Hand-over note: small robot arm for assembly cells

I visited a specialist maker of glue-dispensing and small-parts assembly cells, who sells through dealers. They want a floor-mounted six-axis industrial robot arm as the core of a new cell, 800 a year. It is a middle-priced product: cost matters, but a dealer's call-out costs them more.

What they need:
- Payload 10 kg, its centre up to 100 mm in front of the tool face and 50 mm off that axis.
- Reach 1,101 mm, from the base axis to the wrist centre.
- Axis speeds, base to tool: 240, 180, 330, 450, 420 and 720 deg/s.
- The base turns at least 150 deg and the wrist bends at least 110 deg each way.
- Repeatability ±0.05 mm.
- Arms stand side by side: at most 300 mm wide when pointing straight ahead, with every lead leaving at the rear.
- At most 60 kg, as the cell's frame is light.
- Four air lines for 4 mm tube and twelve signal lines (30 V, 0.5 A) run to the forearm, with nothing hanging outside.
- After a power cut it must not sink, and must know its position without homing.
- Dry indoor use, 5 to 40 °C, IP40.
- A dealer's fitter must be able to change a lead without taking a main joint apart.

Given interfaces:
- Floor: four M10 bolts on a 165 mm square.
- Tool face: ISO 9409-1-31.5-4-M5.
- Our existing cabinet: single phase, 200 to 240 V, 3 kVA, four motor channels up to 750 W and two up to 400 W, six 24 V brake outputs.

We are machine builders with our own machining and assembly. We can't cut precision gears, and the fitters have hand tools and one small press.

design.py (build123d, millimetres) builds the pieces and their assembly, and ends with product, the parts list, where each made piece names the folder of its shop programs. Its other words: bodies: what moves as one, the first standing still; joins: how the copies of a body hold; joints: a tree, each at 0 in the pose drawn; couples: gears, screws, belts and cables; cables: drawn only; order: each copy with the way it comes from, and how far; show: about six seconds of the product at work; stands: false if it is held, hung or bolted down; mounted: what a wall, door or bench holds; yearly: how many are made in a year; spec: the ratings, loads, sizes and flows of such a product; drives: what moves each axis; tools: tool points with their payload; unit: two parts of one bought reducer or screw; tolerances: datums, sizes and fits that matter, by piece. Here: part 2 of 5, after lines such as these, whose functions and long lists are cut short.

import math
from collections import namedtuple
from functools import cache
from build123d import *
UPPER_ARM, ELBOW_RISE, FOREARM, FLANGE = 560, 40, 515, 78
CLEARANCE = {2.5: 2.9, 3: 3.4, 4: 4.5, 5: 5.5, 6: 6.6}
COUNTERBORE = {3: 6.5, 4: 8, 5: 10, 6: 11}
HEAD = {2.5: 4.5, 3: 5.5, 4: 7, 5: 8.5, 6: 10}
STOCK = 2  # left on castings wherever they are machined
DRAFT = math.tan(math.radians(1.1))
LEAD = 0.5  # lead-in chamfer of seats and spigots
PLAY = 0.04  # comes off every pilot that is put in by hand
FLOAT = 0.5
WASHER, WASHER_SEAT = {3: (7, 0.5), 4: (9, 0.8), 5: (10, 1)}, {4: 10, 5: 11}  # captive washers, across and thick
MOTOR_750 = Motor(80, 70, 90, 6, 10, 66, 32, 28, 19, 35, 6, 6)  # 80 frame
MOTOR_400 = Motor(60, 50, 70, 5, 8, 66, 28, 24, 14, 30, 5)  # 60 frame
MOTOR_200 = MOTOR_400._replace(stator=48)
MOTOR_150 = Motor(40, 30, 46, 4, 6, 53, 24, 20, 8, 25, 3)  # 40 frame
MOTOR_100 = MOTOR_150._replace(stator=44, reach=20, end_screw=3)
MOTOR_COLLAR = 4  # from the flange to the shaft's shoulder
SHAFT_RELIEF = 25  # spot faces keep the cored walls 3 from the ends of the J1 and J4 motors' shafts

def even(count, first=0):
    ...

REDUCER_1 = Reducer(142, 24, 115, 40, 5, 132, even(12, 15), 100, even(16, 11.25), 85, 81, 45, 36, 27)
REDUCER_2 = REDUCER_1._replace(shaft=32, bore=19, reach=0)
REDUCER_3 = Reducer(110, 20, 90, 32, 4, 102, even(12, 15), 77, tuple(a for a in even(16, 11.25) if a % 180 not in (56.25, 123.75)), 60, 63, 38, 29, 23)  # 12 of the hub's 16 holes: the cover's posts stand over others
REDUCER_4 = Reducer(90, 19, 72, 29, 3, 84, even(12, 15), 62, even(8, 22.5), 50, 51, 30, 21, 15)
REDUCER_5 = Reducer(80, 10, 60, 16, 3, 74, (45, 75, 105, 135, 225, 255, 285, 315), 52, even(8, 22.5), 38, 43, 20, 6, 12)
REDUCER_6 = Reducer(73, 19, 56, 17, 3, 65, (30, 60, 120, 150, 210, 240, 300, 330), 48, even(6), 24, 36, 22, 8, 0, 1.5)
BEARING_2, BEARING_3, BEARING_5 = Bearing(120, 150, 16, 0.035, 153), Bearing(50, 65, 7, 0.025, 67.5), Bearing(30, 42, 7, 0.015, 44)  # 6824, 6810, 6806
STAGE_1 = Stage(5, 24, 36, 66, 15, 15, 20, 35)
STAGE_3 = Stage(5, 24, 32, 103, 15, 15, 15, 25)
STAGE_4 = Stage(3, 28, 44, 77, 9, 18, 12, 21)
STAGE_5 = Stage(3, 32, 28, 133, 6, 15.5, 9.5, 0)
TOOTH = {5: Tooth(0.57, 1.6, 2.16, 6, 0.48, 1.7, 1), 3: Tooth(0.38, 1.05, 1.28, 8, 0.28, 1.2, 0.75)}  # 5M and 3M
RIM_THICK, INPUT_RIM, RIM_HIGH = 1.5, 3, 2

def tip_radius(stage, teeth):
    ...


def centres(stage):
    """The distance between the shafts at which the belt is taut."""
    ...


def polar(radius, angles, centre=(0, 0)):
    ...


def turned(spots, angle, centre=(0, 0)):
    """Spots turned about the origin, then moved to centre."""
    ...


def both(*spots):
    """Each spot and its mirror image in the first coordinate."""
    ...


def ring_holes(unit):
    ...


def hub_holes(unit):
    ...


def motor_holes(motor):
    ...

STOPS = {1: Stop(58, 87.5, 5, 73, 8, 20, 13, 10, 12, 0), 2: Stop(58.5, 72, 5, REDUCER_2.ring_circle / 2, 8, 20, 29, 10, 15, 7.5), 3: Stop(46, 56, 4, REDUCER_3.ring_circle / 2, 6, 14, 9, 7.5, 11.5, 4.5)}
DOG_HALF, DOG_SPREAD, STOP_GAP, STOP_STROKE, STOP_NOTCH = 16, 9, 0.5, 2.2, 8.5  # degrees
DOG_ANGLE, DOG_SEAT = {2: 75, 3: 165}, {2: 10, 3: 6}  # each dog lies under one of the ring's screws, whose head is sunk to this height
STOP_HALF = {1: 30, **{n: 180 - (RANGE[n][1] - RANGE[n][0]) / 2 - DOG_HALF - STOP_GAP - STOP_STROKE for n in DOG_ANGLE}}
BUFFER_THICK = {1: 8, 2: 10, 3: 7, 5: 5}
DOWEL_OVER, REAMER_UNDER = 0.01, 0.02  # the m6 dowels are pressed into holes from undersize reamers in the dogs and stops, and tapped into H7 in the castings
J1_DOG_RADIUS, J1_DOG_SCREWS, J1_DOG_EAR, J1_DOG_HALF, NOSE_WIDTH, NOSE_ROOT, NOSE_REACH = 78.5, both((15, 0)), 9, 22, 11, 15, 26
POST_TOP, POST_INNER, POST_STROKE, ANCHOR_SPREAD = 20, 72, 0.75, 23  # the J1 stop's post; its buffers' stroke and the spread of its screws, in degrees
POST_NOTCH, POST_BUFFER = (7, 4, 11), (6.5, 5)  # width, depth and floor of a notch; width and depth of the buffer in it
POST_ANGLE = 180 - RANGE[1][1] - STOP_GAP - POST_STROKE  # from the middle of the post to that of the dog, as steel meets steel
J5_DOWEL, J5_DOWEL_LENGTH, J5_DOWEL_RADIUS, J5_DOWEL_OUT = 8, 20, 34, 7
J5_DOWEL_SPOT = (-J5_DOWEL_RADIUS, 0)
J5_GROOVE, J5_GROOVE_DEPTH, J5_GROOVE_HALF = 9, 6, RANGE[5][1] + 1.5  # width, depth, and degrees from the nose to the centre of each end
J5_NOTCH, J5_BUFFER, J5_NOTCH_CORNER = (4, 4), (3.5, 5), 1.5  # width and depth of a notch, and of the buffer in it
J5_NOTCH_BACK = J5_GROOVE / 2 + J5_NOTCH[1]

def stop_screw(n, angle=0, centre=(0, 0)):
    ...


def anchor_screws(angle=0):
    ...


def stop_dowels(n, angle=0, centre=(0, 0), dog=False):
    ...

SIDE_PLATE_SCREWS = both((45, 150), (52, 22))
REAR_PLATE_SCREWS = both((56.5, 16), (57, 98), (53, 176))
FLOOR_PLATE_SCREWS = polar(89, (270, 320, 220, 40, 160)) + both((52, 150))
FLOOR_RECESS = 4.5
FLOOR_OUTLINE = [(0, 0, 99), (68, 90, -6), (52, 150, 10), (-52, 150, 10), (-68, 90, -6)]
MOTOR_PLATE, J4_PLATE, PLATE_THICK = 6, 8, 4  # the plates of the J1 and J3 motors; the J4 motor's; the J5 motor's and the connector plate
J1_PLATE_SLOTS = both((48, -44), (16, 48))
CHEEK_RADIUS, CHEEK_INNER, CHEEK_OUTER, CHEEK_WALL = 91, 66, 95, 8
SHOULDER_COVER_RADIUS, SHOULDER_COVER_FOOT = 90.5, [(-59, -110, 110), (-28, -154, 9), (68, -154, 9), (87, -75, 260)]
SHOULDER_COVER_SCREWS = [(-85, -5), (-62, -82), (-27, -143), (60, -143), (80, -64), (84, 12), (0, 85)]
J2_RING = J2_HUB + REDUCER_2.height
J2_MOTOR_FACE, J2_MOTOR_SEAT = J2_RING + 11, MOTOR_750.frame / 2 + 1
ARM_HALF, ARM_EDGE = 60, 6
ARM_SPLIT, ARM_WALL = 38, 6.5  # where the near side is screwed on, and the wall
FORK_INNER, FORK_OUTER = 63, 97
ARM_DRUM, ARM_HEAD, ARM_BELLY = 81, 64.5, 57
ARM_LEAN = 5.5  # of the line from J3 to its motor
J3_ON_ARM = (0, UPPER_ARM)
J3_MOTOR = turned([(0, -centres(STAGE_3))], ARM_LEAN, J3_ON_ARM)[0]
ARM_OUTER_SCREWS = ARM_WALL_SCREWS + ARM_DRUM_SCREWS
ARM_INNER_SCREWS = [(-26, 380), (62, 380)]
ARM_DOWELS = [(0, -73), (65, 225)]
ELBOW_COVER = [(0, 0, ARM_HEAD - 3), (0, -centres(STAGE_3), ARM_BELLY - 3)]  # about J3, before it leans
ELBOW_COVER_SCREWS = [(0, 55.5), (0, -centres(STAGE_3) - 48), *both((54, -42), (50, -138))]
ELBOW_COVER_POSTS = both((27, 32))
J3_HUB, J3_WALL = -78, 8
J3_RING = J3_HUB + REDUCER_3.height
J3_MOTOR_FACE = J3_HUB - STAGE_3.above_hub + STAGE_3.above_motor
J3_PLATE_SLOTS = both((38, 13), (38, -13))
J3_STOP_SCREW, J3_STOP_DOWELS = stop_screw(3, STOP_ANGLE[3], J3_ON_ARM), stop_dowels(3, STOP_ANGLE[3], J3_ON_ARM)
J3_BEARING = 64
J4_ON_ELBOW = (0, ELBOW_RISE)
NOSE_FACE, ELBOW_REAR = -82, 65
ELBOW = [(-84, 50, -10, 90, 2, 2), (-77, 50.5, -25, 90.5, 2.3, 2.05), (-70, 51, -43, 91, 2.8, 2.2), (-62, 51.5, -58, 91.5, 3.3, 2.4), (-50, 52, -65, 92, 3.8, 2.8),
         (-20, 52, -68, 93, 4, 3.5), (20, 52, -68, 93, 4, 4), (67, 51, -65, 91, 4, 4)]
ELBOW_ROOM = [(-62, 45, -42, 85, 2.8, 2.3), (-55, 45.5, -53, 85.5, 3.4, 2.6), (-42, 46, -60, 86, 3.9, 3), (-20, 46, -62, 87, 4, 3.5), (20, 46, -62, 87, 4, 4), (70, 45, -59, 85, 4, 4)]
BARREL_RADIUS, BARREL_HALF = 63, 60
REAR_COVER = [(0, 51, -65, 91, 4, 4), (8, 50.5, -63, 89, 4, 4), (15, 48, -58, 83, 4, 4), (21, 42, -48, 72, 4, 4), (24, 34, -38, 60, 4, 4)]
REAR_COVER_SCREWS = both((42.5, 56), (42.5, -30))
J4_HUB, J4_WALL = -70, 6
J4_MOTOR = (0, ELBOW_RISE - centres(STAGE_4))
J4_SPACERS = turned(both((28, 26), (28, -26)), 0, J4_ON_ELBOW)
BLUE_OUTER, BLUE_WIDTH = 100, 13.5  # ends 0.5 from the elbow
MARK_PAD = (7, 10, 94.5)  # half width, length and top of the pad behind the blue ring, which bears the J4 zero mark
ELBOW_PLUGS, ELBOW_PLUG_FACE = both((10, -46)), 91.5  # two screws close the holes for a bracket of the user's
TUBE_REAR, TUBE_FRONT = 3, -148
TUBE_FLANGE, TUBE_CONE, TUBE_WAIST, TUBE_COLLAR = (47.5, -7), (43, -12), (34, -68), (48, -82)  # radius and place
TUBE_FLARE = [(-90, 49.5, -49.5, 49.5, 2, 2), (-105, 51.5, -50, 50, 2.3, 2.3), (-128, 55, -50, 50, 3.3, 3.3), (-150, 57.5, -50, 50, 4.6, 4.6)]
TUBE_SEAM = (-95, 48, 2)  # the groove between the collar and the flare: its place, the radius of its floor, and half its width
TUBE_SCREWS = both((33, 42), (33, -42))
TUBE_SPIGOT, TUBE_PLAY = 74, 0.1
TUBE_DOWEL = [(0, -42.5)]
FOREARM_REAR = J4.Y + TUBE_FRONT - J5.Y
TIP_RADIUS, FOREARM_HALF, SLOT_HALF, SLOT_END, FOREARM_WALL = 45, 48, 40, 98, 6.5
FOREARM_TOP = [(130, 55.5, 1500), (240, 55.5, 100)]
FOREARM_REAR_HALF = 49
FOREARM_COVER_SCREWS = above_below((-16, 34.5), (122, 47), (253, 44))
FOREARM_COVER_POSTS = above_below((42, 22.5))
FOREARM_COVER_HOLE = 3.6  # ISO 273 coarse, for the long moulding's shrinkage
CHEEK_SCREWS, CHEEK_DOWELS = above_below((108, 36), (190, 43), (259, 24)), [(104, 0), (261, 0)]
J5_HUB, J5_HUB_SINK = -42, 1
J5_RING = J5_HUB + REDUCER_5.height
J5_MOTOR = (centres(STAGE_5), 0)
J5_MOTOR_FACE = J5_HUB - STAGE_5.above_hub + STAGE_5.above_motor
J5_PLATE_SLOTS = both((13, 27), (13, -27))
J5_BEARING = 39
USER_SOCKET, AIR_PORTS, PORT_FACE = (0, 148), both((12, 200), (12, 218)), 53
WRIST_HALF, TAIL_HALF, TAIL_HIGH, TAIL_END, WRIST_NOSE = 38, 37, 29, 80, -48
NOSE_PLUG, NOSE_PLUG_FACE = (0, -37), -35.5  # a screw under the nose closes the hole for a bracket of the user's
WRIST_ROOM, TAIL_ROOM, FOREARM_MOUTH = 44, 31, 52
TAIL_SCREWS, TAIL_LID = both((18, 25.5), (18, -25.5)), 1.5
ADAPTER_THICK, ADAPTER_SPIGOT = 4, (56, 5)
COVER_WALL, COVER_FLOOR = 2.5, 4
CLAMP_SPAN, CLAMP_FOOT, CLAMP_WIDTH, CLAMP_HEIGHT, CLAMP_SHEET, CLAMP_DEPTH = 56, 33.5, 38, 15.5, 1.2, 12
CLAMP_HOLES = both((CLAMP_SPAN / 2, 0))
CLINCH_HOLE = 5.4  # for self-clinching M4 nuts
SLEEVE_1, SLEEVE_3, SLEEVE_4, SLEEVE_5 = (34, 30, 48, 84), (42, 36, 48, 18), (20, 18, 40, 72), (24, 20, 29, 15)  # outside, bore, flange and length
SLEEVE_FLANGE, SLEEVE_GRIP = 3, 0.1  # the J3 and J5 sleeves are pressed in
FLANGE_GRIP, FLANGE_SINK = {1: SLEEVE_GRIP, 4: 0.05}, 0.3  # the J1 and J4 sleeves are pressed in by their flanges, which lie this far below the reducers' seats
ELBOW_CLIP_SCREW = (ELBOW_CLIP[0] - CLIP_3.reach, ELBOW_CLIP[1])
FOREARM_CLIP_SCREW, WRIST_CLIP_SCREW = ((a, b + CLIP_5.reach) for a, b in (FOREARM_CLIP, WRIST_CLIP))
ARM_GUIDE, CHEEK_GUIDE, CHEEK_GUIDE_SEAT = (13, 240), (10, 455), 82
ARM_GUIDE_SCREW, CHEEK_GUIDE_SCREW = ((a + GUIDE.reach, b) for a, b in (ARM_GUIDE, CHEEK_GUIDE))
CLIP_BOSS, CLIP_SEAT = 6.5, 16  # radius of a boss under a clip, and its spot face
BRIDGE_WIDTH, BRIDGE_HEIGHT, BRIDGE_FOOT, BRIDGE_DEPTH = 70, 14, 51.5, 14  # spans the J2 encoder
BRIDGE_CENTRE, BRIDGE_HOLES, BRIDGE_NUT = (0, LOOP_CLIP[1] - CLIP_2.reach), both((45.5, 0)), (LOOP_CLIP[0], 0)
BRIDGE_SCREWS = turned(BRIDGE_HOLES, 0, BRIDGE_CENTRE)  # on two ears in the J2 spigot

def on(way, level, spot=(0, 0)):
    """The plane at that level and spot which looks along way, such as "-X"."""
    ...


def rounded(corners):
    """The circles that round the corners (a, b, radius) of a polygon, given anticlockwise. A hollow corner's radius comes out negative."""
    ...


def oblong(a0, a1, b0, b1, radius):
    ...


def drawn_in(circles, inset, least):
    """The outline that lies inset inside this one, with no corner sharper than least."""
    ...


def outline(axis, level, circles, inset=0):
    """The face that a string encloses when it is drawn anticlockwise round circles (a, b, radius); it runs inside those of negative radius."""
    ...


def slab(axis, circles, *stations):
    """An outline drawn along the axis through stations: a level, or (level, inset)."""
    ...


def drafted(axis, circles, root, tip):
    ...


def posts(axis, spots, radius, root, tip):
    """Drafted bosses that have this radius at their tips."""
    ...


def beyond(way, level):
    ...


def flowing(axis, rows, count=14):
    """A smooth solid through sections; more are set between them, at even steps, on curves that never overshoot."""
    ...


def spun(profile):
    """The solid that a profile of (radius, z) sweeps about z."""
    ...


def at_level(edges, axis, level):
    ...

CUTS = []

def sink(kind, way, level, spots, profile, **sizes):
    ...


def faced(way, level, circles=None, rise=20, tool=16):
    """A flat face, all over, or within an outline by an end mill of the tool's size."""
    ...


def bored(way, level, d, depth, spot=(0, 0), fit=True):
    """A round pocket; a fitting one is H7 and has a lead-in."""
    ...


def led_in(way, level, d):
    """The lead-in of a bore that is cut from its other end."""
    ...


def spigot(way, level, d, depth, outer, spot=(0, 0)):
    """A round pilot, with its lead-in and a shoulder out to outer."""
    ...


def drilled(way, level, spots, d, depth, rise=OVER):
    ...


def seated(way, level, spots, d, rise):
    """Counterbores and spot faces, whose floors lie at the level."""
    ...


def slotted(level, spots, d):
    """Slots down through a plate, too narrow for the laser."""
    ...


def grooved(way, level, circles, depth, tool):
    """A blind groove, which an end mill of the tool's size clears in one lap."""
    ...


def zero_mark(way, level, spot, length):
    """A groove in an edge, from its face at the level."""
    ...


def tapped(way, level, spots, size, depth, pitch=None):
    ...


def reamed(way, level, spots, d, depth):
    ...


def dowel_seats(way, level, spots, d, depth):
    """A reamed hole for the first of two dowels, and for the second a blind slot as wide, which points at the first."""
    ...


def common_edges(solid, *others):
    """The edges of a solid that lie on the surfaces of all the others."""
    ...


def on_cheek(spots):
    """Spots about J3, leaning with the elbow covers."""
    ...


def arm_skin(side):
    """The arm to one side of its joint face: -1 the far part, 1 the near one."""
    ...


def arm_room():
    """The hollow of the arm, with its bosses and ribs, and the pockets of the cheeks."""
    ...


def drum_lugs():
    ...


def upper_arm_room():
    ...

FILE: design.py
def make_upper_arm():
    with BuildPart() as arm:
        add(arm_skin(-1))
        add(upper_arm_room(), mode=Mode.SUBTRACT)
        faced("+X", ARM_SPLIT)
        tapped("+X", ARM_SPLIT, ARM_OUTER_SCREWS + ARM_INNER_SCREWS, 5, 16)
        reamed("+X", ARM_SPLIT, ARM_DOWELS, 6, 10)
        faced("+X", J2_MOTOR_FACE, oblong(-J2_MOTOR_SEAT, J2_MOTOR_SEAT, -J2_MOTOR_SEAT, J2_MOTOR_SEAT, 9), 2 * STOCK)
        led_in("+X", J2_MOTOR_FACE, MOTOR_750.pilot)
        bored("+X", -FORK_INNER, REDUCER_3.outer + 4, -FORK_INNER - J3_HUB, J3_ON_ARM, fit=False)
        bored("+X", J3_HUB, REDUCER_3.pilot, 11, J3_ON_ARM)
        zero_mark("+X", -FORK_INNER, (0, UPPER_ARM + BARREL_RADIUS), 8)
        faced("-X", -FORK_OUTER)
        tapped("-X", -FORK_OUTER, on_cheek(ELBOW_COVER_SCREWS + ELBOW_COVER_POSTS), 4, 11)
        seated("-X", J3_HUB - J3_WALL, turned(hub_holes(REDUCER_3), ARM_LEAN, J3_ON_ARM), WASHER_SEAT[4], 14)
        seated("-X", J3_HUB - J3_WALL, J3_STOP_SCREW, COUNTERBORE[4], 14)
        drilled("-X", J3_HUB - J3_WALL, turned(hub_holes(REDUCER_3), ARM_LEAN, J3_ON_ARM) + J3_STOP_SCREW, CLEARANCE[4], 9)
        reamed("-X", J3_HUB - J3_WALL - STOCK, J3_STOP_DOWELS, STOPS[3].dowel, J3_WALL + STOCK + 1)
        faced("-X", J3_MOTOR_FACE, turned(oblong(-45, 45, -37, 37, 24), ARM_LEAN, J3_MOTOR), 22)
        tapped("-X", J3_MOTOR_FACE, turned(J3_PLATE_SLOTS, ARM_LEAN, J3_MOTOR), 4, 10)
        bored("-X", -ARM_HALF, REDUCER_2.outer, ARM_HALF + J2_RING)
        bored("-X", J2_RING, MOTOR_750.pilot, J2_MOTOR_FACE - J2_RING + 1)
        tapped("-X", J2_RING, ring_holes(REDUCER_2), 5, 15)
        tapped("-X", J2_RING, motor_holes(MOTOR_750), 6, 13)
        zero_mark("-X", -ARM_HALF, (-ARM_DRUM + 1, 0), 9)
    return arm.part


@cache
def arm_side_skin():
    with BuildPart() as skin:
        add(arm_skin(1))
        add(drafted("X", [(0, 0, BEARING_2.bore / 2 + 6.5)], ARM_HALF - 1, CHEEK_INNER + BEARING_2.width + STOCK))
    return skin.part


@cache
def arm_side_room():
    with BuildPart() as room:
        add(arm_room())
        add(slab("X", [(0, 0, BEARING_2.bore / 2 - 5)], ARM_SPLIT + 5, CHEEK_INNER + BEARING_2.width + 4))
        add(posts("X", BRIDGE_SCREWS, 7.5, ARM_HALF - ARM_WALL + 2, CHEEK_INNER + BEARING_2.width + 5), mode=Mode.SUBTRACT)
        add(slab("X", [(*J3_ON_ARM, BEARING_3.outer / 2 - 3.5)], FORK_INNER - 1, J3_BEARING + 13))
        add(drum_lugs(), mode=Mode.SUBTRACT)
        add(posts("X", [ARM_GUIDE_SCREW], CLIP_BOSS, ARM_HALF - ARM_WALL + 1, ARM_SPLIT - STOCK), mode=Mode.SUBTRACT)
        add(posts("X", [CHEEK_GUIDE_SCREW], CLIP_BOSS, FORK_INNER + 7, CHEEK_GUIDE_SEAT + STOCK), mode=Mode.SUBTRACT)
    return room.part


def make_arm_side():
    end = CHEEK_INNER + BEARING_2.width
    with BuildPart() as side:
        add(arm_side_skin())
        add(arm_side_room(), mode=Mode.SUBTRACT)
        faced("-X", ARM_SPLIT)
        dowel_seats("-X", ARM_SPLIT, ARM_DOWELS, 6, 8)
        drilled("-X", ARM_SPLIT, ARM_OUTER_SCREWS, CLEARANCE[5], 14)
        drilled("-X", ARM_SPLIT, ARM_INNER_SCREWS, CLEARANCE[5], 35)
        tapped("-X", ARM_SPLIT, [ARM_GUIDE_SCREW], 4, 10)
        bored("-X", FORK_INNER, BEARING_3.seat, J3_BEARING + BEARING_3.width + FLOAT - FORK_INNER, J3_ON_ARM)
        bored("-X", J3_BEARING + BEARING_3.width + FLOAT, BEARING_3.outer - 4, 6.5, J3_ON_ARM, fit=False)
        faced("+X", FORK_OUTER)
        tapped("+X", FORK_OUTER, on_cheek(ELBOW_COVER_SCREWS + ELBOW_COVER_POSTS), 4, 11)
        seated("+X", CHEEK_GUIDE_SEAT, [CHEEK_GUIDE_SCREW], CLIP_SEAT, 4)
        tapped("+X", CHEEK_GUIDE_SEAT, [CHEEK_GUIDE_SCREW], 4, 10)
        seated("+X", ARM_SPLIT + 13, ARM_OUTER_SCREWS, COUNTERBORE[5], 16)
        seated("+X", ARM_SPLIT + 32, ARM_INNER_SCREWS, COUNTERBORE[5], 30)
        faced("+X", end, [(0, 0, 80)], 4)
        spigot("+X", end, BEARING_2.bore + BEARING_2.grip, BEARING_2.width, 150)
        tapped("+X", end, BRIDGE_SCREWS, 4, 10)
    return side.part


@cache
def elbow_skin():
    housing = flowing("Y", ELBOW, 20)
    barrel = slab("X", [(0, 0, BARREL_RADIUS)], (-BARREL_HALF, BARREL_HALF * DRAFT), 0, (BARREL_HALF, BARREL_HALF * DRAFT))
    with BuildPart() as skin:
        add([housing, barrel])
        fillet(common_edges(skin.part, housing, barrel), 4)
        fillet([e for side in (1, -1) for e in at_level(skin.edges(), "X", side * BARREL_HALF)], 2)
        half, long, top = MARK_PAD
        add(slab("X", oblong(NOSE_FACE - STOCK + 0.3, NOSE_FACE + long, top - 8, top, 2), (-half, half * DRAFT), 0, (half, half * DRAFT)))
        add(drafted("X", [(0, 0, BEARING_3.bore / 2 + 3)], BARREL_HALF - 1, J3_BEARING + BEARING_3.width + STOCK))
    return skin.part


@cache
def elbow_room():
    """Room for the J4 drive and the harness."""
    with BuildPart() as room:
        add(flowing("Y", ELBOW_ROOM))
        add(slab("X", [(0, 0, BARREL_RADIUS - 4)], -BARREL_HALF, J3_RING + 10), mode=Mode.SUBTRACT)
        add(slab("X", [(0, 0, BARREL_RADIUS - 12)], 30, BARREL_HALF - 7))
        add(posts("Y", REAR_COVER_SCREWS, 5.5, ELBOW_REAR - 18, ELBOW_REAR + 6), mode=Mode.SUBTRACT)
        add(slab("X", [(0, 0, SLEEVE_3[0] / 2 - STOCK)], 40, J3_BEARING + BEARING_3.width + 4))
        add(slab("X", [(0, 0, REDUCER_3.outer / 2 - STOCK)], -BARREL_HALF - 2, J3_RING - STOCK))
        add(slab("X", [(0, 0, 32)], J3_RING - 3, J3_RING + 11))
        add(slab("Y", [(*J4_ON_ELBOW, REDUCER_4.pilot / 2 - STOCK)], J4_HUB - 3, J4_HUB + J4_WALL + 3))
        add(slab("Y", [(*J4_ON_ELBOW, REDUCER_4.outer / 2 - 1)], NOSE_FACE - 4, J4_HUB - STOCK))
    return room.part


def make_elbow():
    end = J3_BEARING + BEARING_3.width
    with BuildPart() as elbow:
        add(elbow_skin())
        add(elbow_room(), mode=Mode.SUBTRACT)
        faced("+Y", ELBOW_REAR)
        tapped("+Y", ELBOW_REAR, REAR_COVER_SCREWS, 4, 11)
        seated("+Y", J4_HUB + J4_WALL, [J4_MOTOR], SHAFT_RELIEF, 5)
        faced("-Y", NOSE_FACE)
        bored("-Y", NOSE_FACE, REDUCER_4.outer + 2, J4_HUB - NOSE_FACE, J4_ON_ELBOW, fit=False)
        bored("-Y", J4_HUB, REDUCER_4.pilot, 9, J4_ON_ELBOW)
        sink("back", "-Y", J4_HUB + J4_WALL, [J4_ON_ELBOW], [(0, -4), (43.5, -4), (43.5, 0), (0, 0)], d=87, width=4, through=REDUCER_4.pilot)  # seat of the hub screws and the spacers
        drilled("-Y", J4_HUB, turned(hub_holes(REDUCER_4), 0, J4_ON_ELBOW), CLEARANCE[3], 7)
        tapped("-Y", J4_HUB, J4_SPACERS, 4, 7.5)
        zero_mark("-Y", NOSE_FACE, (0, MARK_PAD[2] - 0.5), 6)
        bored("-X", -BARREL_HALF, REDUCER_3.outer, BARREL_HALF + J3_RING)
        tapped("-X", J3_RING, ring_holes(REDUCER_3), 4, 12)
        zero_mark("-X", -BARREL_HALF, (0, BARREL_RADIUS - 1), 5)
        faced("+X", end)
        spigot("+X", end, BEARING_3.bore + BEARING_3.grip, BEARING_3.width, 70)
        bored("+X", end, SLEEVE_3[0], SLEEVE_3[3] + 1)
        seated("+Z", ELBOW_PLUG_FACE, ELBOW_PLUGS, COUNTERBORE[4], 3)
        tapped("+Z", ELBOW_PLUG_FACE, ELBOW_PLUGS, 4, 8)
    return elbow.part


@cache
def tube_skin():
    with BuildPart() as skin:
        with BuildSketch(Plane.XY):
            with BuildLine():
                Polyline((0, TUBE_REAR + STOCK), (TUBE_FLANGE[0], TUBE_REAR + STOCK), TUBE_FLANGE, TUBE_CONE, TUBE_WAIST, (TUBE_WAIST[0], TUBE_COLLAR[1] + 2), TUBE_COLLAR,
                         (TUBE_COLLAR[0], TUBE_FLARE[0][0] - 1), (0, TUBE_FLARE[0][0] - 1), close=True)
            make_face()
            for (radius, place), blend in ((TUBE_CONE, 4), (TUBE_WAIST, 60), ((TUBE_WAIST[0], TUBE_COLLAR[1] + 2), 7), (TUBE_COLLAR, 2)):
                fillet(vertices().sort_by_distance((radius, place, 0))[0], blend)
        revolve(axis=Axis.Y)
        add(flowing("Y", TUBE_FLARE, 8))
        place, floor, half = TUBE_SEAM
        add(on("+Y", place).location * spun([(floor, -half / 2), (floor + 4, -1.5 * half), (floor + 4, 1.5 * half), (floor, half / 2)]), mode=Mode.SUBTRACT)
    return skin.part


@cache
def tube_room():
    """The way for the harness."""
    bore = SLEEVE_4[2] / 2 - 5
    return on("+Y", 0).location * spun([(0, 8), (bore, 8), (bore, -12), (33, -16), (27, -66), (27, -84), (38, -96), (38, -125), (32, -138), (32, TUBE_FRONT - 5), (0, TUBE_FRONT - 5)])


def make_tube():
    with BuildPart() as tube:
        add(tube_skin())
        add(tube_room(), mode=Mode.SUBTRACT)
        faced("-Y", TUBE_FRONT)
        bored("-Y", TUBE_FRONT, TUBE_SPIGOT, 4)
        drilled("-Y", TUBE_FRONT, TUBE_SCREWS, CLEARANCE[5], 16)
        reamed("-Y", TUBE_FRONT, TUBE_DOWEL, 4, 6)
        faced("+Y", TUBE_REAR)
        bored("+Y", TUBE_REAR, REDUCER_4.outer, TUBE_REAR)
        bored("+Y", 0, SLEEVE_4[2], SLEEVE_FLANGE + FLANGE_SINK)
        tapped("+Y", 0, ring_holes(REDUCER_4), 3, 7)
        zero_mark("+Y", TUBE_REAR, (0, TUBE_FLANGE[0] + 1), 8)
        seated("+Y", TUBE_FRONT + 15, TUBE_SCREWS, WASHER_SEAT[5], 54)  # wide enough to leave no feather edge
    return tube.part


def forearm_outline(rear, corner):
    """Side view of the forearm, its cheek and its covers: round about J5, deepest two thirds of the way back."""
    top = [(-TIP_RADIUS, TIP_RADIUS - 3, 1), *FOREARM_TOP, (rear, FOREARM_REAR_HALF, corner)]
    circles = rounded([(y, -z, r) for y, z, r in top] + top[::-1])
    return [(0, 0, TIP_RADIUS), *circles[1:-1]]


@cache
def forearm_skin():
    with BuildPart() as skin:
        add(drafted("X", forearm_outline(FOREARM_REAR + 3 + 2 * STOCK, 3), SLOT_HALF + STOCK, -FOREARM_HALF - STOCK))
    return skin.part


@cache
def forearm_room():
    """The slot for the wrist, and the room for the J5 motor."""
    floor, pad = -FOREARM_HALF + FOREARM_WALL, J5_MOTOR_FACE - PLATE_THICK + STOCK
    with BuildPart() as room:
        add(slab("Z", oblong(-SLOT_HALF + STOCK, 70, -70, SLOT_END, 10), -70, 70))
        with BuildPart(mode=Mode.PRIVATE) as hollow:
            add(slab("X", rounded([(SLOT_END + 11, -43, 6), (230, -46, 60), (FOREARM_REAR - 13, -30, 6), (FOREARM_REAR - 13, 30, 6), (230, 46, 60), (SLOT_END + 11, 43, 6)]), (floor, 1), SLOT_HALF + 4))
            add([slab("X", [(*spot, 6.5)], floor - 1, SLOT_HALF + 5) for spot in CHEEK_SCREWS], mode=Mode.SUBTRACT)
            add(posts("X", FOREARM_COVER_SCREWS[2:4], 5, floor - 1, floor + 8), mode=Mode.SUBTRACT)
            add(posts("X", turned(J5_PLATE_SLOTS, 0, J5_MOTOR), 5.5, floor - 1, pad), mode=Mode.SUBTRACT)
        add(hollow.part)
        add(slab("X", [(J5_MOTOR[0] - 2, 0, 19), (J5_MOTOR[0] + 2, 0, 19)], -FOREARM_HALF - 4, floor + 1))
        add(slab("X", [(0, 0, REDUCER_5.pilot / 2 - STOCK)], -FOREARM_HALF - 4, -SLOT_HALF + 3))
        add(slab("Y", [(0, 0, FOREARM_MOUTH / 2)], FOREARM_REAR - 22, FOREARM_REAR + 10))
    return room.part


def make_forearm():
    with BuildPart() as forearm:
        add(forearm_skin())
        add(forearm_room(), mode=Mode.SUBTRACT)
        faced("-X", -FOREARM_HALF)
        tapped("-X", -FOREARM_HALF, FOREARM_COVER_SCREWS + FOREARM_COVER_POSTS, 3, 10)
        seated("-X", -FOREARM_HALF + J5_HUB_SINK, hub_holes(REDUCER_5), COUNTERBORE[3], 3)
        drilled("-X", -FOREARM_HALF + J5_HUB_SINK, hub_holes(REDUCER_5), CLEARANCE[3], 9)
        faced("+X", SLOT_HALF)
        tapped("+X", SLOT_HALF, CHEEK_SCREWS, 4, 11)
        reamed("+X", SLOT_HALF, CHEEK_DOWELS, 4, 7)
        faced("+X", -SLOT_HALF, oblong(-60, SLOT_END - 9, -70, 70, 10), 3)
        bored("+X", -SLOT_HALF, REDUCER_5.hub + 2, -SLOT_HALF - J5_HUB, fit=False)
        bored("+X", J5_HUB, REDUCER_5.pilot, 7)
        zero_mark("+X", -SLOT_HALF, (0, TIP_RADIUS - 1), 6)
        seated("+X", J5_MOTOR_FACE - PLATE_THICK, turned(J5_PLATE_SLOTS, 0, J5_MOTOR), 12, 4)
        tapped("+X", J5_MOTOR_FACE - PLATE_THICK, turned(J5_PLATE_SLOTS, 0, J5_MOTOR), 4, 11.5)
        faced("+Y", FOREARM_REAR + 3)
        spigot("+Y", FOREARM_REAR + 3, TUBE_SPIGOT - TUBE_PLAY, 3, 150)
        tapped("+Y", FOREARM_REAR, TUBE_SCREWS, 5, 12)
        reamed("+Y", FOREARM_REAR, TUBE_DOWEL, 4, 7)
        seated("+Z", PORT_FACE, [USER_SOCKET], 20, 4)
        seated("+Z", PORT_FACE, AIR_PORTS, 14, 4)
        tapped("+Z", PORT_FACE, [USER_SOCKET], 12, 12.5, 1)
        tapped("+Z", PORT_FACE, AIR_PORTS, 8, 10, 0.75)
    return forearm.part


@cache
def wrist_skin():
    with BuildPart() as skin:
        add(slab("X", oblong(0, TAIL_END + STOCK + 8, -TAIL_HIGH, TAIL_HIGH, 5), (-TAIL_HALF, TAIL_HALF * DRAFT), 0, (TAIL_HALF, TAIL_HALF * DRAFT)))
        fillet([e for side in (1, -1) for e in at_level(skin.edges(), "X", side * TAIL_HALF)], 4)
        add(beyond("+Y", TAIL_END + STOCK), mode=Mode.SUBTRACT)
        add(slab("X", [(0, 0, TIP_RADIUS + 0.5)], (-WRIST_HALF, WRIST_HALF * DRAFT), 0, (WRIST_HALF, WRIST_HALF * DRAFT)))
        add(slab("Y", [(0, 0, REDUCER_6.outer / 2)], WRIST_NOSE - STOCK, -2))
        add(drafted("X", [(0, 0, BEARING_5.bore / 2 + 2.2)], WRIST_HALF - 1, J5_BEARING + BEARING_5.width + STOCK))
    return skin.part


@cache
def wrist_room():
    """Room for the J6 motor and its leads."""
    half = WRIST_ROOM / 2
    with BuildPart() as room:
        add(slab("Y", oblong(-half, half, -half, half, 8), WRIST_NOSE - 4, 0))
        add(slab("Y", oblong(-half + 0.01, TAIL_ROOM, -half + 0.01, half - 0.01, 7.5), -17, 50))
        add(slab("Y", oblong(-TAIL_ROOM, TAIL_ROOM + 0.01, -half, half, 7), 47, TAIL_END + 4))
        add(slab("X", [(0, 0, BEARING_5.bore / 2 - 5)], half, J5_BEARING + BEARING_5.width + 4))
        add(slab("X", [(0, 0, REDUCER_5.outer / 2 - STOCK)], -WRIST_HALF - 2, J5_RING - STOCK))
    return room.part


def j5_groove():
    """The way of the stop's dowel, round the nose's side of J5."""
    half, middle = J5_GROOVE / 2, J5_DOWEL_RADIUS - 0.05
    first, last = ((*spot, half) for spot in polar(J5_DOWEL_RADIUS, (180 - J5_GROOVE_HALF, 180 + J5_GROOVE_HALF)))
    return [first, (0, 0, middle + half), last, (0, 0, half - middle)]


def j5_notch(side):
    half = J5_NOTCH[0] / 2
    return turned(oblong(J5_DOWEL_RADIUS - half, J5_DOWEL_RADIUS + half, *sorted((0, side * J5_NOTCH_BACK)), J5_NOTCH_CORNER), 180 + side * J5_GROOVE_HALF)

def make_wrist():
    end = J5_BEARING + BEARING_5.width
    with BuildPart() as wrist:
        add(wrist_skin())
        add(wrist_room(), mode=Mode.SUBTRACT)
        bored("-X", -WRIST_HALF, REDUCER_5.outer, WRIST_HALF + J5_RING)
        tapped("-X", J5_RING, ring_holes(REDUCER_5), 3, 7.5)
        zero_mark("-X", -WRIST_HALF, (0, TIP_RADIUS + 0.5), 6)
        faced("+X", end)
        spigot("+X", end, BEARING_5.bore + BEARING_5.grip, BEARING_5.width, 48)
        bored("+X", end, SLEEVE_5[0], SLEEVE_5[3] + 1)
        grooved("+X", WRIST_HALF, j5_groove(), J5_GROOVE_DEPTH, 6)
        for side in (1, -1):
            grooved("+X", WRIST_HALF, j5_notch(side), J5_GROOVE_DEPTH, 3)
        faced("+Y", TAIL_END)
        tapped("+Y", TAIL_END, TAIL_SCREWS, 3, 8)
        faced("-Y", WRIST_NOSE)
        bored("-Y", WRIST_NOSE, ADAPTER_SPIGOT[0], ADAPTER_SPIGOT[1] + 0.5)
        tapped("-Y", WRIST_NOSE, ring_holes(REDUCER_6), 3, 7.8)
        seated("-Z", NOSE_PLUG_FACE, [NOSE_PLUG], COUNTERBORE[4], 3)
        tapped("-Z", NOSE_PLUG_FACE, [NOSE_PLUG], 4, 7)
    return wrist.part


# ================================================================ moulded covers (z = 0 on the seat)
# Each cover is its skin, with the wells for the screw heads, less its room, which the bosses round the wells stand in.
def crowned(rim, skirt, height, bevel, inset, crown=None):
    """A skirt, a broad chamfer and a flat, with both creases rounded; with an inset, the room under them."""
    waist = outline("Z", skirt - 0.4 * inset, rim, inset + 2 * DRAFT * skirt)
    with BuildPart() as body:
        loft([outline("Z", 0, rim, inset), waist, outline("Z", height - inset, drawn_in(rim, bevel + 0.4 * inset, 9 - inset))], ruled=True)
        if crown:
            add(slab("X", [(crown[0], height - 0.5 - crown[1], crown[1] - inset)], -150, 150), mode=Mode.INTERSECT)
        top = body.faces().sort_by(lambda f: f.center().Z)[-1] if not crown else body.faces().filter_by(GeomType.CYLINDER).sort_by(SortBy.AREA)[-1]
        fillet(top.edges(), 12 - inset)
        fillet(at_level(body.edges(), "Z", skirt - 0.4 * inset), 6 - inset)
    return body.part


def with_wells(skin, room, spots, size, height, notches=(), hole=None):
    """notches: the way in which each well opens through the skirt, if it does."""
    well, ways = COUNTERBORE[size] / 2, dict(zip(spots, notches))
    shapes = [[(*spot, well), (*polar(12, [ways[spot]], spot)[0], well + 0.5)] if ways.get(spot) is not None else [(*spot, well)] for spot in spots]
    with BuildPart() as outside:
        add(skin)
        add([slab("Z", shape, COVER_FLOOR, (height + 1, -height * DRAFT)) for shape in shapes], mode=Mode.SUBTRACT)
        add([slab("Z", [(*spot, (hole or CLEARANCE[size]) / 2)], -1, COVER_FLOOR + 1) for spot in spots], mode=Mode.SUBTRACT)
    with BuildPart() as inside:
        add(room)
        add([slab("Z", shape, (-1, -1.7), (height + 1, -1.7 - height * DRAFT)) for shape in shapes], mode=Mode.SUBTRACT)
    return outside.part, inside.part


def shoulder_cover_rim():
    ends = polar(SHOULDER_COVER_RADIUS, (2, 194))
    return [(0, 0, SHOULDER_COVER_RADIUS), *rounded([(*ends[1], 1), *SHOULDER_COVER_FOOT, (*ends[0], 1)])[1:-1]]


@cache
def shoulder_cover_bodies():
    skin, room = (crowned(shoulder_cover_rim(), 11, 35.5, 25, inset, crown=(10, 760)) for inset in (0, COVER_WALL))
    return with_wells(skin, room, SHOULDER_COVER_SCREWS, 4, 35, (183, 195, None, None, 350, 8, 90))


@cache
def far_shoulder_cover_bodies():
    return [mirror(body, Plane.YZ) for body in shoulder_cover_bodies()]


@cache
def elbow_cover_bodies():
    skin, room = (crowned(ELBOW_COVER, 6, 20, 18, inset) for inset in (0, COVER_WALL))
    return with_wells(skin, room, ELBOW_COVER_SCREWS + ELBOW_COVER_POSTS, 4, 20)


@cache
def forearm_cover_bodies():
    rim = [(a, b, r - 1.8) for a, b, r in forearm_outline(FOREARM_REAR + 1, 12)]
    skin, room = (crowned(rim, 6.5, 17, 15, inset) for inset in (0, COVER_WALL))
    return with_wells(skin, room, FOREARM_COVER_SCREWS + FOREARM_COVER_POSTS, 3, 17, hole=FOREARM_COVER_HOLE)


@cache
def rear_cover_bodies():
    skin = flowing("Z", REAR_COVER, 9)
    room = flowing("Z", [(z - COVER_WALL * z / REAR_COVER[-1][0], half - COVER_WALL, low + COVER_WALL, high - COVER_WALL, *full) for z, half, low, high, *full in REAR_COVER], 9)
    return with_wells(skin, room, REAR_COVER_SCREWS, 4, REAR_COVER[-1][0], (0, 180, 0, 180))


def hollowed(skin, room):
    with BuildPart() as cover:
        add(skin)
        add(room, mode=Mode.SUBTRACT)
    return cover.part


def make_shoulder_cover():
    return hollowed(*shoulder_cover_bodies())


def make_far_shoulder_cover():
    return hollowed(*far_shoulder_cover_bodies())


def make_elbow_cover():
    return hollowed(*elbow_cover_bodies())


def make_forearm_cover():
    return hollowed(*forearm_cover_bodies())


def make_rear_cover():
    return hollowed(*rear_cover_bodies())


# ================================================================ sheet and plate (z = 0 on the underside)
def plate(circles, thick, holes=(), slots=(), windows=()):
    """A laser-cut blank: holes (a, b, d), slots (a, b, d) that run along b, and windows of any outline."""
    CUTS.append(dict(kind="blank", way=None, circles=circles, thick=thick, holes=holes, slots=slots, windows=windows))
    with BuildPart() as blank:
        with BuildSketch():
            add(outline("Z", 0, circles))
            for a, b, d in holes:
                with Locations((a, b)):
                    Circle(d / 2, mode=Mode.SUBTRACT)
            for a, b, d in slots:
                with Locations((a, b)):
                    SlotCenterToCenter(SLOT_TRAVEL, d, rotation=90, mode=Mode.SUBTRACT)
            for window in windows:
                add(outline("Z", 0, window), mode=Mode.SUBTRACT)
        extrude(amount=thick)
    return blank.part


def sized(spots, d):
    return [(*spot, d) for spot in spots]


SLOT_TRAVEL = 3  # for tensioning the belts
SIDE_PLATE_THICK, FLOOR_PLATE_THICK = 2, 2
SIDE_PLATE = [(-58.5, 16, 5), (58.5, 16, 5), (52.5, 156.5, 9), (0, 166.5, 148), (-52.5, 156.5, 9)]
REAR_PLATE = [(-65, 6, 5), (65, 6, 5), (61.5, 185, 16.5), (-61.5, 185, 16.5)]
CONNECTOR, CONNECTOR_CUT, CONNECTOR_HOLES = (31, 100), (35, 112), both((16, 65), (16, -65))  # size 24 B heavy-duty housing
REAR_AIR_PORTS = [(x, z) for z in (112, 90) for x in (-16, -38)]
REAR_SOCKET, EARTH_STUDS = (-27, 62), [(-27, 36), (-6, 52)]  # a screw each for the earth that comes in and the one that goes on


def make_side_plate():
    return plate(rounded(SIDE_PLATE), SIDE_PLATE_THICK, sized(SIDE_PLATE_SCREWS, CLEARANCE[4]))


def make_connector_plate():
    (x, z), (wide, long) = CONNECTOR, CONNECTOR_CUT
    with BuildPart() as panel:
        add(plate(rounded(REAR_PLATE), PLATE_THICK, sized(REAR_PLATE_SCREWS, CLEARANCE[4]) + sized(EARTH_STUDS, CLINCH_HOLE), windows=[oblong(x - wide / 2, x + wide / 2, z - long / 2, z + long / 2, 3)]))
        tapped("+Z", PLATE_THICK, turned(CONNECTOR_HOLES, 0, CONNECTOR), 4, 6)
        tapped("+Z", PLATE_THICK, REAR_AIR_PORTS, 8, 6, 0.75)
        tapped("+Z", PLATE_THICK, [REAR_SOCKET], 12, 6.5, 1)
    return panel.part


BRACKET_X, BRACKET_HALF, BRACKET_TOP, BRACKET_SHEET, BRACKET_FOOT = 46, 36, 133, 2, 68
BRACKET_SCREWS = [(60, -22), (60, 22)]
BASE_CLAMP = (29, 94)  # (y, z) on the bracket
BASE_CLAMP_SCREWS = turned(CLAMP_HOLES, 90, BASE_CLAMP)
CELL, CELL_Z, CELL_SEAT = (14.5, 50.5), 40, 7  # ER14505; the side plate stands clear of the cells' ends and tabs
CELLS = both((8.5, CELL_Z), (25.5, CELL_Z))
HOLDER_SIZE, HOLDER_SCREWS = (70, 25, 36), both((17, 50))
BOARD_CENTRE, BOARD_SIZE, BOARD_THICK, BOARD_SPACER = (-8, 94), (52, 46), 1.6, 8
BOARD_HOLES, STANDOFF_HOLE = both((22, 19), (22, -19)), 4.2
BOARD_CELL_PLUGS, BOARD_OUTPUT = [(-13.5 + 9 * k, -12) for k in range(4)], (15, 8)


def make_floor_plate():
    return plate([(a, b, r - 0.5) for a, b, r in FLOOR_OUTLINE], FLOOR_PLATE_THICK, sized(FLOOR_PLATE_SCREWS + BRACKET_SCREWS, CLEARANCE[4]))


def motor_plate(motor, circles, thick, slots, size, holes=(), studs=()):
    """The motor's pilot lies at the origin, and the belt runs along y."""
    with BuildPart() as carrier:
        narrow = CLEARANCE[size] < 0.7 * thick
        add(plate(circles, thick, [(0, 0, motor.pilot - 1), *holes], () if narrow else sized(slots, CLEARANCE[size])))
        slotted(thick, slots if narrow else (), CLEARANCE[size])
        bored("+Z", thick, motor.pilot, thick + 0.5)
        tapped("+Z", thick, motor_screws(motor), motor.screw, thick + 2.5)
        if studs:
            tapped("+Z", thick, studs, 4, thick + 2.5)
    return carrier.part


def motor_screws(motor):
    return motor_holes(motor)[:: 2 if motor.frame == 40 else 1]


def make_j1_motor_plate():
    return motor_plate(MOTOR_750, rounded([(-57, -54, 8), (57, -54, 8), (57, -34, 8), (40, -20, 8), (40, 34, 12), (22, 57, 8), (-22, 57, 8), (-40, 34, 12), (-40, -20, 8), (-57, -34, 8)]), MOTOR_PLATE, J1_PLATE_SLOTS, 5)


def make_j3_motor_plate():
    return motor_plate(MOTOR_400, rounded([(-31, -32, 6), (31, -32, 6), (44, -18, 6), (44, 18, 6), (31, 32, 6), (-31, 32, 6), (-44, 18, 6), (-44, -18, 6)]), MOTOR_PLATE, J3_PLATE_SLOTS, 4)


J4_PLATE_SLOTS = turned(J4_SPACERS, 0, (0, -J4_MOTOR[1]))


def make_j4_motor_plate():
    """Aluminium, like its spacers: they lead the motor's heat to the casting, 1.4 W/K."""
    top = J4_PLATE_SLOTS[0][1] + 8
    return motor_plate(MOTOR_200, rounded([(-31, -31, 7), (31, -31, 7), (31, 22, 4), (33, 29, 4), (33, top, 5), (-33, top, 5), (-33, 29, 4), (-31, 22, 4)]), J4_PLATE, J4_PLATE_SLOTS, 4,
                       [(0, centres(STAGE_4), 32)], turned([ELBOW_CLIP_SCREW], 0, (0, -J4_MOTOR[1])))


def make_j5_motor_plate():
    return motor_plate(MOTOR_150, oblong(-33, 33, -22, 22, 4), PLATE_THICK, [(b, a) for a, b in J5_PLATE_SLOTS], 4)


def make_tail_lid():
    return plate(oblong(-TAIL_HALF + 1, TAIL_HALF - 1, -TAIL_HIGH, TAIL_HIGH, 5), TAIL_LID, sized(TAIL_SCREWS, CLEARANCE[3]) + sized([(WRIST_CLIP_SCREW[0], -WRIST_CLIP_SCREW[1])], CLEARANCE[4]))


CHEEK_THICK = FOREARM_HALF - SLOT_HALF
CHEEK_WINDOW = oblong(120, 246, -35, 35, 12)


def make_forearm_cheek():
    """The near cheek of the wrist fork; z = 0 on the forearm."""
    with BuildPart() as cheek:
        add(plate(forearm_outline(FOREARM_REAR, 3), CHEEK_THICK, windows=[CHEEK_WINDOW], holes=[(0, 0, BEARING_5.outer - 4)]))
        bored("-Z", 0, BEARING_5.seat, J5_BEARING + BEARING_5.width + FLOAT - SLOT_HALF)
        dowel_seats("-Z", 0, CHEEK_DOWELS, 4, 5.3)
        reamed("-Z", 0, [J5_DOWEL_SPOT], J5_DOWEL - REAMER_UNDER, CHEEK_THICK + 1)
        drilled("-Z", 0, CHEEK_SCREWS, CLEARANCE[4], CHEEK_THICK + 1)
        seated("+Z", CHEEK_THICK - 4, CHEEK_SCREWS, COUNTERBORE[4], 5)
        tapped("+Z", CHEEK_THICK, FOREARM_COVER_SCREWS + FOREARM_COVER_POSTS, 3, CHEEK_THICK + 1.5)
        tapped("+Z", CHEEK_THICK, [FOREARM_CLIP_SCREW], 4, CHEEK_THICK + 1.5)
    return cheek.part


def sector(inner, outer, half, finger=0):
    """A piece of ring that reaches half degrees to each side of +x. With a finger, only so much of its outer edge reaches the ends, past a notch."""
    corner = lambda radius, angle, side, bend=1: (*polar(radius, [side * (angle - bend * math.degrees(math.asin(1 / radius)))])[0], bend)
    root = half - STOP_NOTCH if finger else half
    notch = lambda side: [corner(outer - finger - 1, root, side, -1), corner(outer - finger + 1, half, side)] if finger else []
    end = lambda side: [corner(inner + 1.05, root, side), *notch(side), corner(outer - 0.95, half, side)]
    return [*end(-1), (0, 0, outer), *end(1)[::-1], (0, 0, -inner)]


def stop_blank(circles, thick):
    """Cut from the next stock plate, and faced if that is too thick."""
    stock = min(t for t in (8, 10, 12, 15) if t >= thick)
    with BuildPart() as blank:
        add(plate(circles, stock))
        if stock > thick:
            faced("+Z", thick)
    return blank.part


def dowelled_block(n, half, thick, finger=0, seat=None):
    """A dog or a stop, z = 0 on what carries it. A dog's screw is sunk to the seat; a stop's comes from behind."""
    stop = STOPS[n]
    with BuildPart() as block:
        add(stop_blank(sector(stop.inner, stop.outer, half, finger), thick))
        reamed("+Z", thick, stop_dowels(n, dog=not finger), stop.dowel - REAMER_UNDER, thick + 1)
        if seat:
            seated("+Z", seat, stop_screw(n), HEAD[stop.screw] + 0.5, thick - seat + 1)
            drilled("+Z", seat, stop_screw(n), CLEARANCE[stop.screw], seat + 1)
        else:
            tapped("+Z", thick, stop_screw(n), stop.screw, thick + 2)
    return block.part


def make_j1_dog():
    """Stands on edge: y = 0 on the shoulder, the nose along +y."""
    thick, half = STOPS[1].dog, NOSE_WIDTH / 2
    side = [(J1_DOG_HALF, 0, 1), (J1_DOG_HALF, J1_DOG_EAR, 1), (half + 3.5, J1_DOG_EAR, 1), (half, NOSE_ROOT, 4), (half, NOSE_REACH, 1)]
    with BuildPart() as dog:
        add(plate(rounded(side + [(-x, y, r) for x, y, r in side[::-1]]), thick))
        drilled("-Y", 0, turned(J1_DOG_SCREWS, 0, (0, thick / 2)), CLEARANCE[6], J1_DOG_EAR + 1)
        reamed("-Y", 0, [(0, thick / 2)], STOPS[1].dowel - REAMER_UNDER, STOPS[1].dowel_length / 2 + 0.5)
    return dog.part


def make_j2_dog():
    return dowelled_block(2, DOG_HALF, STOPS[2].dog, seat=DOG_SEAT[2])


def make_j3_dog():
    return dowelled_block(3, DOG_HALF, STOPS[3].dog, seat=DOG_SEAT[3])


def make_j1_stop():
    """A foot that lies under the dog's way, and a post whose two faces meet the dog's nose flat."""
    stop, (wide, deep, floor) = STOPS[1], POST_NOTCH
    seat, rise = stop.thick - stop.screw, POST_TOP - stop.thick + 1
    with BuildPart() as block:
        add(plate(sector(stop.inner, stop.outer, STOP_HALF[1]), POST_TOP))
        faced("+Z", stop.thick, oblong(stop.inner - 20, POST_INNER, -25, 25, 8), rise)
        for side in (1, -1):
            beside = lambda a0, a1, b0, b1, radius: turned(oblong(a0, a1, *sorted(side * (b - NOSE_WIDTH / 2) for b in (b0, b1)), radius), side * POST_ANGLE)
            faced("+Z", stop.thick, beside(stop.inner - 20, stop.outer + 12, 0, 50, 8), rise)
            faced("+Z", floor, beside(J1_DOG_RADIUS - wide / 2, J1_DOG_RADIUS + wide / 2, -deep, 4, 2), rise, tool=4)
        reamed("+Z", stop.thick, stop_dowels(1), stop.dowel - REAMER_UNDER, stop.thick + 1)
        seated("+Z", seat, anchor_screws(), HEAD[stop.screw] + 0.5, stop.screw + 1)
        drilled("+Z", seat, anchor_screws(), CLEARANCE[stop.screw], seat + 1)
    return block.part


def make_j2_stop():
    return dowelled_block(2, STOP_HALF[2], STOPS[2].thick, STOPS[2].finger)


def make_j3_stop():
    return dowelled_block(3, STOP_HALF[3], STOPS[3].thick, STOPS[3].finger)


BUFFER_HALF = (STOP_NOTCH + STOP_STROKE) / 2


def buffer(n):
    """NBR sheet, 90 Shore A. It has room to bulge."""
    stop = STOPS[n]
    return plate(sector(stop.inner, stop.outer - stop.finger - 0.5, BUFFER_HALF), BUFFER_THICK[n])


def make_j1_buffer():
    """NBR sheet, 90 Shore A, held on three sides by its notch; y = 0 on the notch's back."""
    half, deep = POST_BUFFER[0] / 2, POST_BUFFER[1]
    return plate(rounded([(-half, 0, 2), (half, 0, 2), (half, deep, 1), (-half, deep, 1)]), BUFFER_THICK[1])


def make_j2_buffer():
    return buffer(2)


def make_j3_buffer():
    return buffer(3)


def make_j5_buffer():
    """NBR sheet, 90 Shore A, held on three sides by its notch; y = 0 on the notch's back."""
    half, deep = J5_BUFFER[0] / 2, J5_BUFFER[1]
    return plate(rounded([(-half, 0, J5_NOTCH_CORNER), (half, 0, J5_NOTCH_CORNER), (half, deep, 1), (-half, deep, 1)]), BUFFER_THICK[5])


def folded(corners, width):
    """A strip whose section has the corners (x, z, radius), reaching width / 2 to each side of y = 0."""
    with BuildPart() as strip:
        with BuildSketch(Plane.XZ) as edge_on:
            with BuildLine():
                Polyline([corner[:2] for corner in corners], close=True)
            make_face()
            for x, z, radius in corners:
                if radius:
                    fillet(edge_on.vertices().sort_by_distance((x, z, 0))[0], radius)
        extrude(amount=width / 2, both=True)
    return strip.part


def hat(width, height, foot, depth, holes):
    t, inner = CLAMP_SHEET, width / 2
    half = [(inner, height, t), (inner, 0, 2 * t), (foot, 0, 0), (foot, t, 0), (inner + t, t, t), (inner + t, height + t, 2 * t)]
    with BuildPart() as strap:
        add(folded(half + [(-x, z, r) for x, z, r in half[::-1]], depth))
        for x, y, d in holes:
            with Locations((x, y)):
                Hole(d / 2)
    return strap.part


CLAMP_HAT = (CLAMP_WIDTH, CLAMP_HEIGHT, CLAMP_FOOT, CLAMP_DEPTH, sized(CLAMP_HOLES, CLINCH_HOLE))
BRIDGE_HAT = (BRIDGE_WIDTH, BRIDGE_HEIGHT, BRIDGE_FOOT, BRIDGE_DEPTH, sized(BRIDGE_HOLES, CLEARANCE[4]) + sized([BRIDGE_NUT], CLINCH_HOLE))


def make_cable_clamp():
    return hat(*CLAMP_HAT)


def make_j2_bridge():
    """Turns with the upper arm, and holds the inner end of the harness's loop."""
    return hat(*BRIDGE_HAT)


def make_battery_bracket():
    """Carries the cells and their board on one face and the harness on the other; z = 0 on the harness's side."""
    t, foot = BRACKET_SHEET, BRACKET_FOOT - BRACKET_X
    section = [(FLOOR_RECESS, 0, 2 * t), (BRACKET_TOP, 0, 0), (BRACKET_TOP, t, 0), (FLOOR_RECESS + t, t, t), (FLOOR_RECESS + t, foot, 0), (FLOOR_RECESS, foot, 0)]
    with BuildPart() as bracket:
        add(folded(section, 2 * BRACKET_HALF), rotation=(0, 0, 90))
        with Locations(*HOLDER_SCREWS):
            Hole(CLEARANCE[3] / 2)
        with Locations(*turned(BOARD_HOLES, 0, BOARD_CENTRE)):
            Hole(STANDOFF_HOLE / 2)
        with Locations(*(on("+Y", FLOOR_RECESS + t, (y, x - BRACKET_X)) for x, y in BRACKET_SCREWS)):
            Hole(CLINCH_HOLE / 2, t + 1)
        with Locations(*BASE_CLAMP_SCREWS):
            Hole(CLEARANCE[4] / 2)
    return bracket.part


def make_battery_board():
    return plate(oblong(-BOARD_SIZE[0] / 2, BOARD_SIZE[0] / 2, -BOARD_SIZE[1] / 2, BOARD_SIZE[1] / 2, 2), BOARD_THICK, sized(BOARD_HOLES, 3.2))


# ================================================================ milled and turned pieces
def make_cell_holder():
    """The side plate keeps the cells in; their leads leave at the ends that stand out. z = 0 on the bracket."""
    with BuildPart() as holder:
        with Locations((0, CELL_Z - 10)):
            Box(HOLDER_SIZE[0], HOLDER_SIZE[1], HOLDER_SIZE[2], align=(Align.CENTER, Align.MIN, Align.MIN))
        seated("+Z", CELL_SEAT, CELLS, CELL[0] + 0.3, HOLDER_SIZE[2] - CELL_SEAT + 1)
        tapped("-Z", 0, HOLDER_SCREWS, 3, 10)
    return holder.part


def revolved(profile):
    """A turned piece from its profile of (radius, z); a third number chamfers that corner."""
    with BuildPart() as piece:
        with BuildSketch(Plane.XZ) as half:
            with BuildLine():
                Polyline([corner[:2] for corner in profile], close=True)
            make_face()
            for corner in profile:
                if len(corner) > 2:
                    chamfer(half.vertices().sort_by_distance((*corner[:2], 0))[0], corner[2])
        revolve(axis=Axis.Z)
    return piece.part


def toothed(stage, belt_edge):
    """Where a pulley's teeth begin and end."""
    return belt_edge - TOOTH[stage.pitch].side, belt_edge + stage.width + TOOTH[stage.pitch].side


def groove(stage, teeth):
    """The centres of a groove's root and of one of its rounded tips; the groove opens along +x."""
    tooth, tip = TOOTH[stage.pitch], tip_radius(stage, teeth)
    root, flare = tip - tooth.depth + tooth.root, math.radians(tooth.flare)
    aside = tooth.root + tooth.tip - root * math.sin(flare)
    return (root, 0), turned([(math.sqrt((tip - tooth.tip) ** 2 - aside**2), aside)], tooth.flare)[0]


def tooth_gaps(stage, teeth, belt_edge):
    tooth, (root, (x, y)) = TOOTH[stage.pitch], groove(stage, teeth)
    mouth = lambda side: [(x, side * y, -tooth.tip), (x + tooth.tip + 0.11, side * (y + 0.12), 0.1)]
    gap = slab("Z", [(*root, tooth.root), *mouth(-1), (x + 2, 0, 0.5), *mouth(1)[::-1]], *toothed(stage, belt_edge))
    return [gap.rotate(Axis.Z, angle) for angle in even(teeth)]


def key_top(motor):
    """How far the key stands from the shaft's axis (DIN 6885)."""
    return motor.shaft / 2 + {3: 1.2, 5: 2, 6: 2.5}[motor.key]


def keyway(motor, start, end):
    return Pos(0, -motor.key / 2, start) * Solid.make_box(key_top(motor) + 0.2, motor.key, end - start)


def pulley_hub(motor):
    return motor.shaft / 2 + 5.5


def set_screw(stage, motor):
    """Size and height of the set screw in a motor's pulley."""
    return 3 if motor.shaft < 10 else 4, toothed(stage, stage.above_motor)[0] - RIM_THICK - 4


def motor_pulley_profile(stage, motor):
    tip, bore, start, end = tip_radius(stage, stage.motor), motor.shaft / 2, *toothed(stage, stage.above_motor)
    return [(bore, MOTOR_COLLAR, LEAD), (pulley_hub(motor), MOTOR_COLLAR, LEAD), (pulley_hub(motor), start - RIM_THICK), (tip + RIM_HIGH, start - RIM_THICK), (tip + RIM_HIGH, start), (tip, start), (tip, end, LEAD), (bore, end, LEAD)]


def motor_pulley(stage, motor):
    """z = 0 on the motor's flange; the hub stops on the shaft's shoulder."""
    size, height = set_screw(stage, motor)
    with BuildPart() as pulley:
        add(revolved(motor_pulley_profile(stage, motor)))
        add(tooth_gaps(stage, stage.motor, stage.above_motor), mode=Mode.SUBTRACT)
        add(keyway(motor, 0, motor.reach + 2), mode=Mode.SUBTRACT)
        tapped("+Y", pulley_hub(motor), [(0, height)], size, 8)
    return pulley.part


WEB = 3


def input_screw(unit):
    """Small enough for its head to clear the sleeve."""
    return 2.5 if unit == REDUCER_4 else 3


def input_holes(unit):
    return polar((unit.shaft + unit.bore) / 4, even(4, 45))


def reducer_pulley_profile(stage, unit, rim_outside):
    tip, start, end = tip_radius(stage, stage.reducer), *toothed(stage, stage.above_hub)
    rim, bore, recess = tip + RIM_HIGH, stage.bore / 2, (unit.shaft + unit.bore) / 4 + 3.5
    outside = [(tip, start, LEAD), (tip, end), (rim, end), (rim, end + INPUT_RIM)] if rim_outside else [(rim, start - INPUT_RIM), (rim, start), (tip, start), (tip, end, LEAD)]
    return [(unit.shaft / 2, outside[0][1], LEAD), *outside, (recess, outside[-1][1]), (recess, unit.reach + WEB), (bore, unit.reach + WEB), (bore, unit.reach), (unit.shaft / 2, unit.reach)]


def reducer_pulley(stage, unit, rim_outside):
    """z = 0 on the reducer's hub. Its rim lies across the belt from that of the motor's pulley."""
    with BuildPart() as pulley:
        add(revolved(reducer_pulley_profile(stage, unit, rim_outside)))
        add(tooth_gaps(stage, stage.reducer, stage.above_hub), mode=Mode.SUBTRACT)
        drilled("-Z" if rim_outside else "+Z", unit.reach + WEB * (not rim_outside), input_holes(unit), CLEARANCE[input_screw(unit)], WEB + 1, 1)
    return pulley.part


def make_j1_motor_pulley():
    return motor_pulley(STAGE_1, MOTOR_750)


def make_j3_motor_pulley():
    return motor_pulley(STAGE_3, MOTOR_400)


def make_j4_motor_pulley():
    return motor_pulley(STAGE_4, MOTOR_200)


def make_j5_motor_pulley():
    return motor_pulley(STAGE_5, MOTOR_150)


def make_j1_input_pulley():
    return reducer_pulley(STAGE_1, REDUCER_1, False)


def make_j3_input_pulley():
    return reducer_pulley(STAGE_3, REDUCER_3, True)


def make_j4_input_pulley():
    return reducer_pulley(STAGE_4, REDUCER_4, False)


def make_j5_input_pulley():
    return reducer_pulley(STAGE_5, REDUCER_5, True)


def sleeve_profile(outer, bore, flange, length, grip=0, flange_grip=-0.2):
    """Keeps the harness off a reducer's fast shaft or a casting's edge. z = 0 under the flange."""
    edge, skin, rim = min((outer - bore) / 6, LEAD), (outer + grip) / 2, (flange + flange_grip) / 2
    return [(bore / 2, -SLEEVE_FLANGE, 1.5), (rim, -SLEEVE_FLANGE, LEAD), (rim, 0), (skin, 0), (skin, length, edge), (bore / 2, length, edge)]


def make_j1_sleeve():
    return revolved(sleeve_profile(*SLEEVE_1, flange_grip=FLANGE_GRIP[1]))


def make_j3_sleeve():
    return revolved(sleeve_profile(*SLEEVE_3, SLEEVE_GRIP))


def make_j4_sleeve():
    """Aluminium, for a thin wall that stands stiff inside the pulley; the leads fill 41% of it."""
    return revolved(sleeve_profile(*SLEEVE_4, flange_grip=FLANGE_GRIP[4]))


def make_j5_sleeve():
    return revolved(sleeve_profile(*SLEEVE_5, SLEEVE_GRIP))


BLUE_BORE = REDUCER_4.outer - PLAY - 0.07  # shrunk on the J4 ring
BLUE_PROFILE = [(BLUE_BORE / 2, TUBE_REAR, LEAD), (BLUE_OUTER / 2, TUBE_REAR, 1), (BLUE_OUTER / 2, TUBE_REAR + BLUE_WIDTH, 1), (BLUE_BORE / 2, TUBE_REAR + BLUE_WIDTH, LEAD)]


def make_blue_ring():
    return revolved(BLUE_PROFILE)


ADAPTER_BACK = -ADAPTER_THICK - ADAPTER_SPIGOT[1]
J6_SEAL = (MOTOR_100.shaft, 16, 5)  # keeps the grease out of the motor
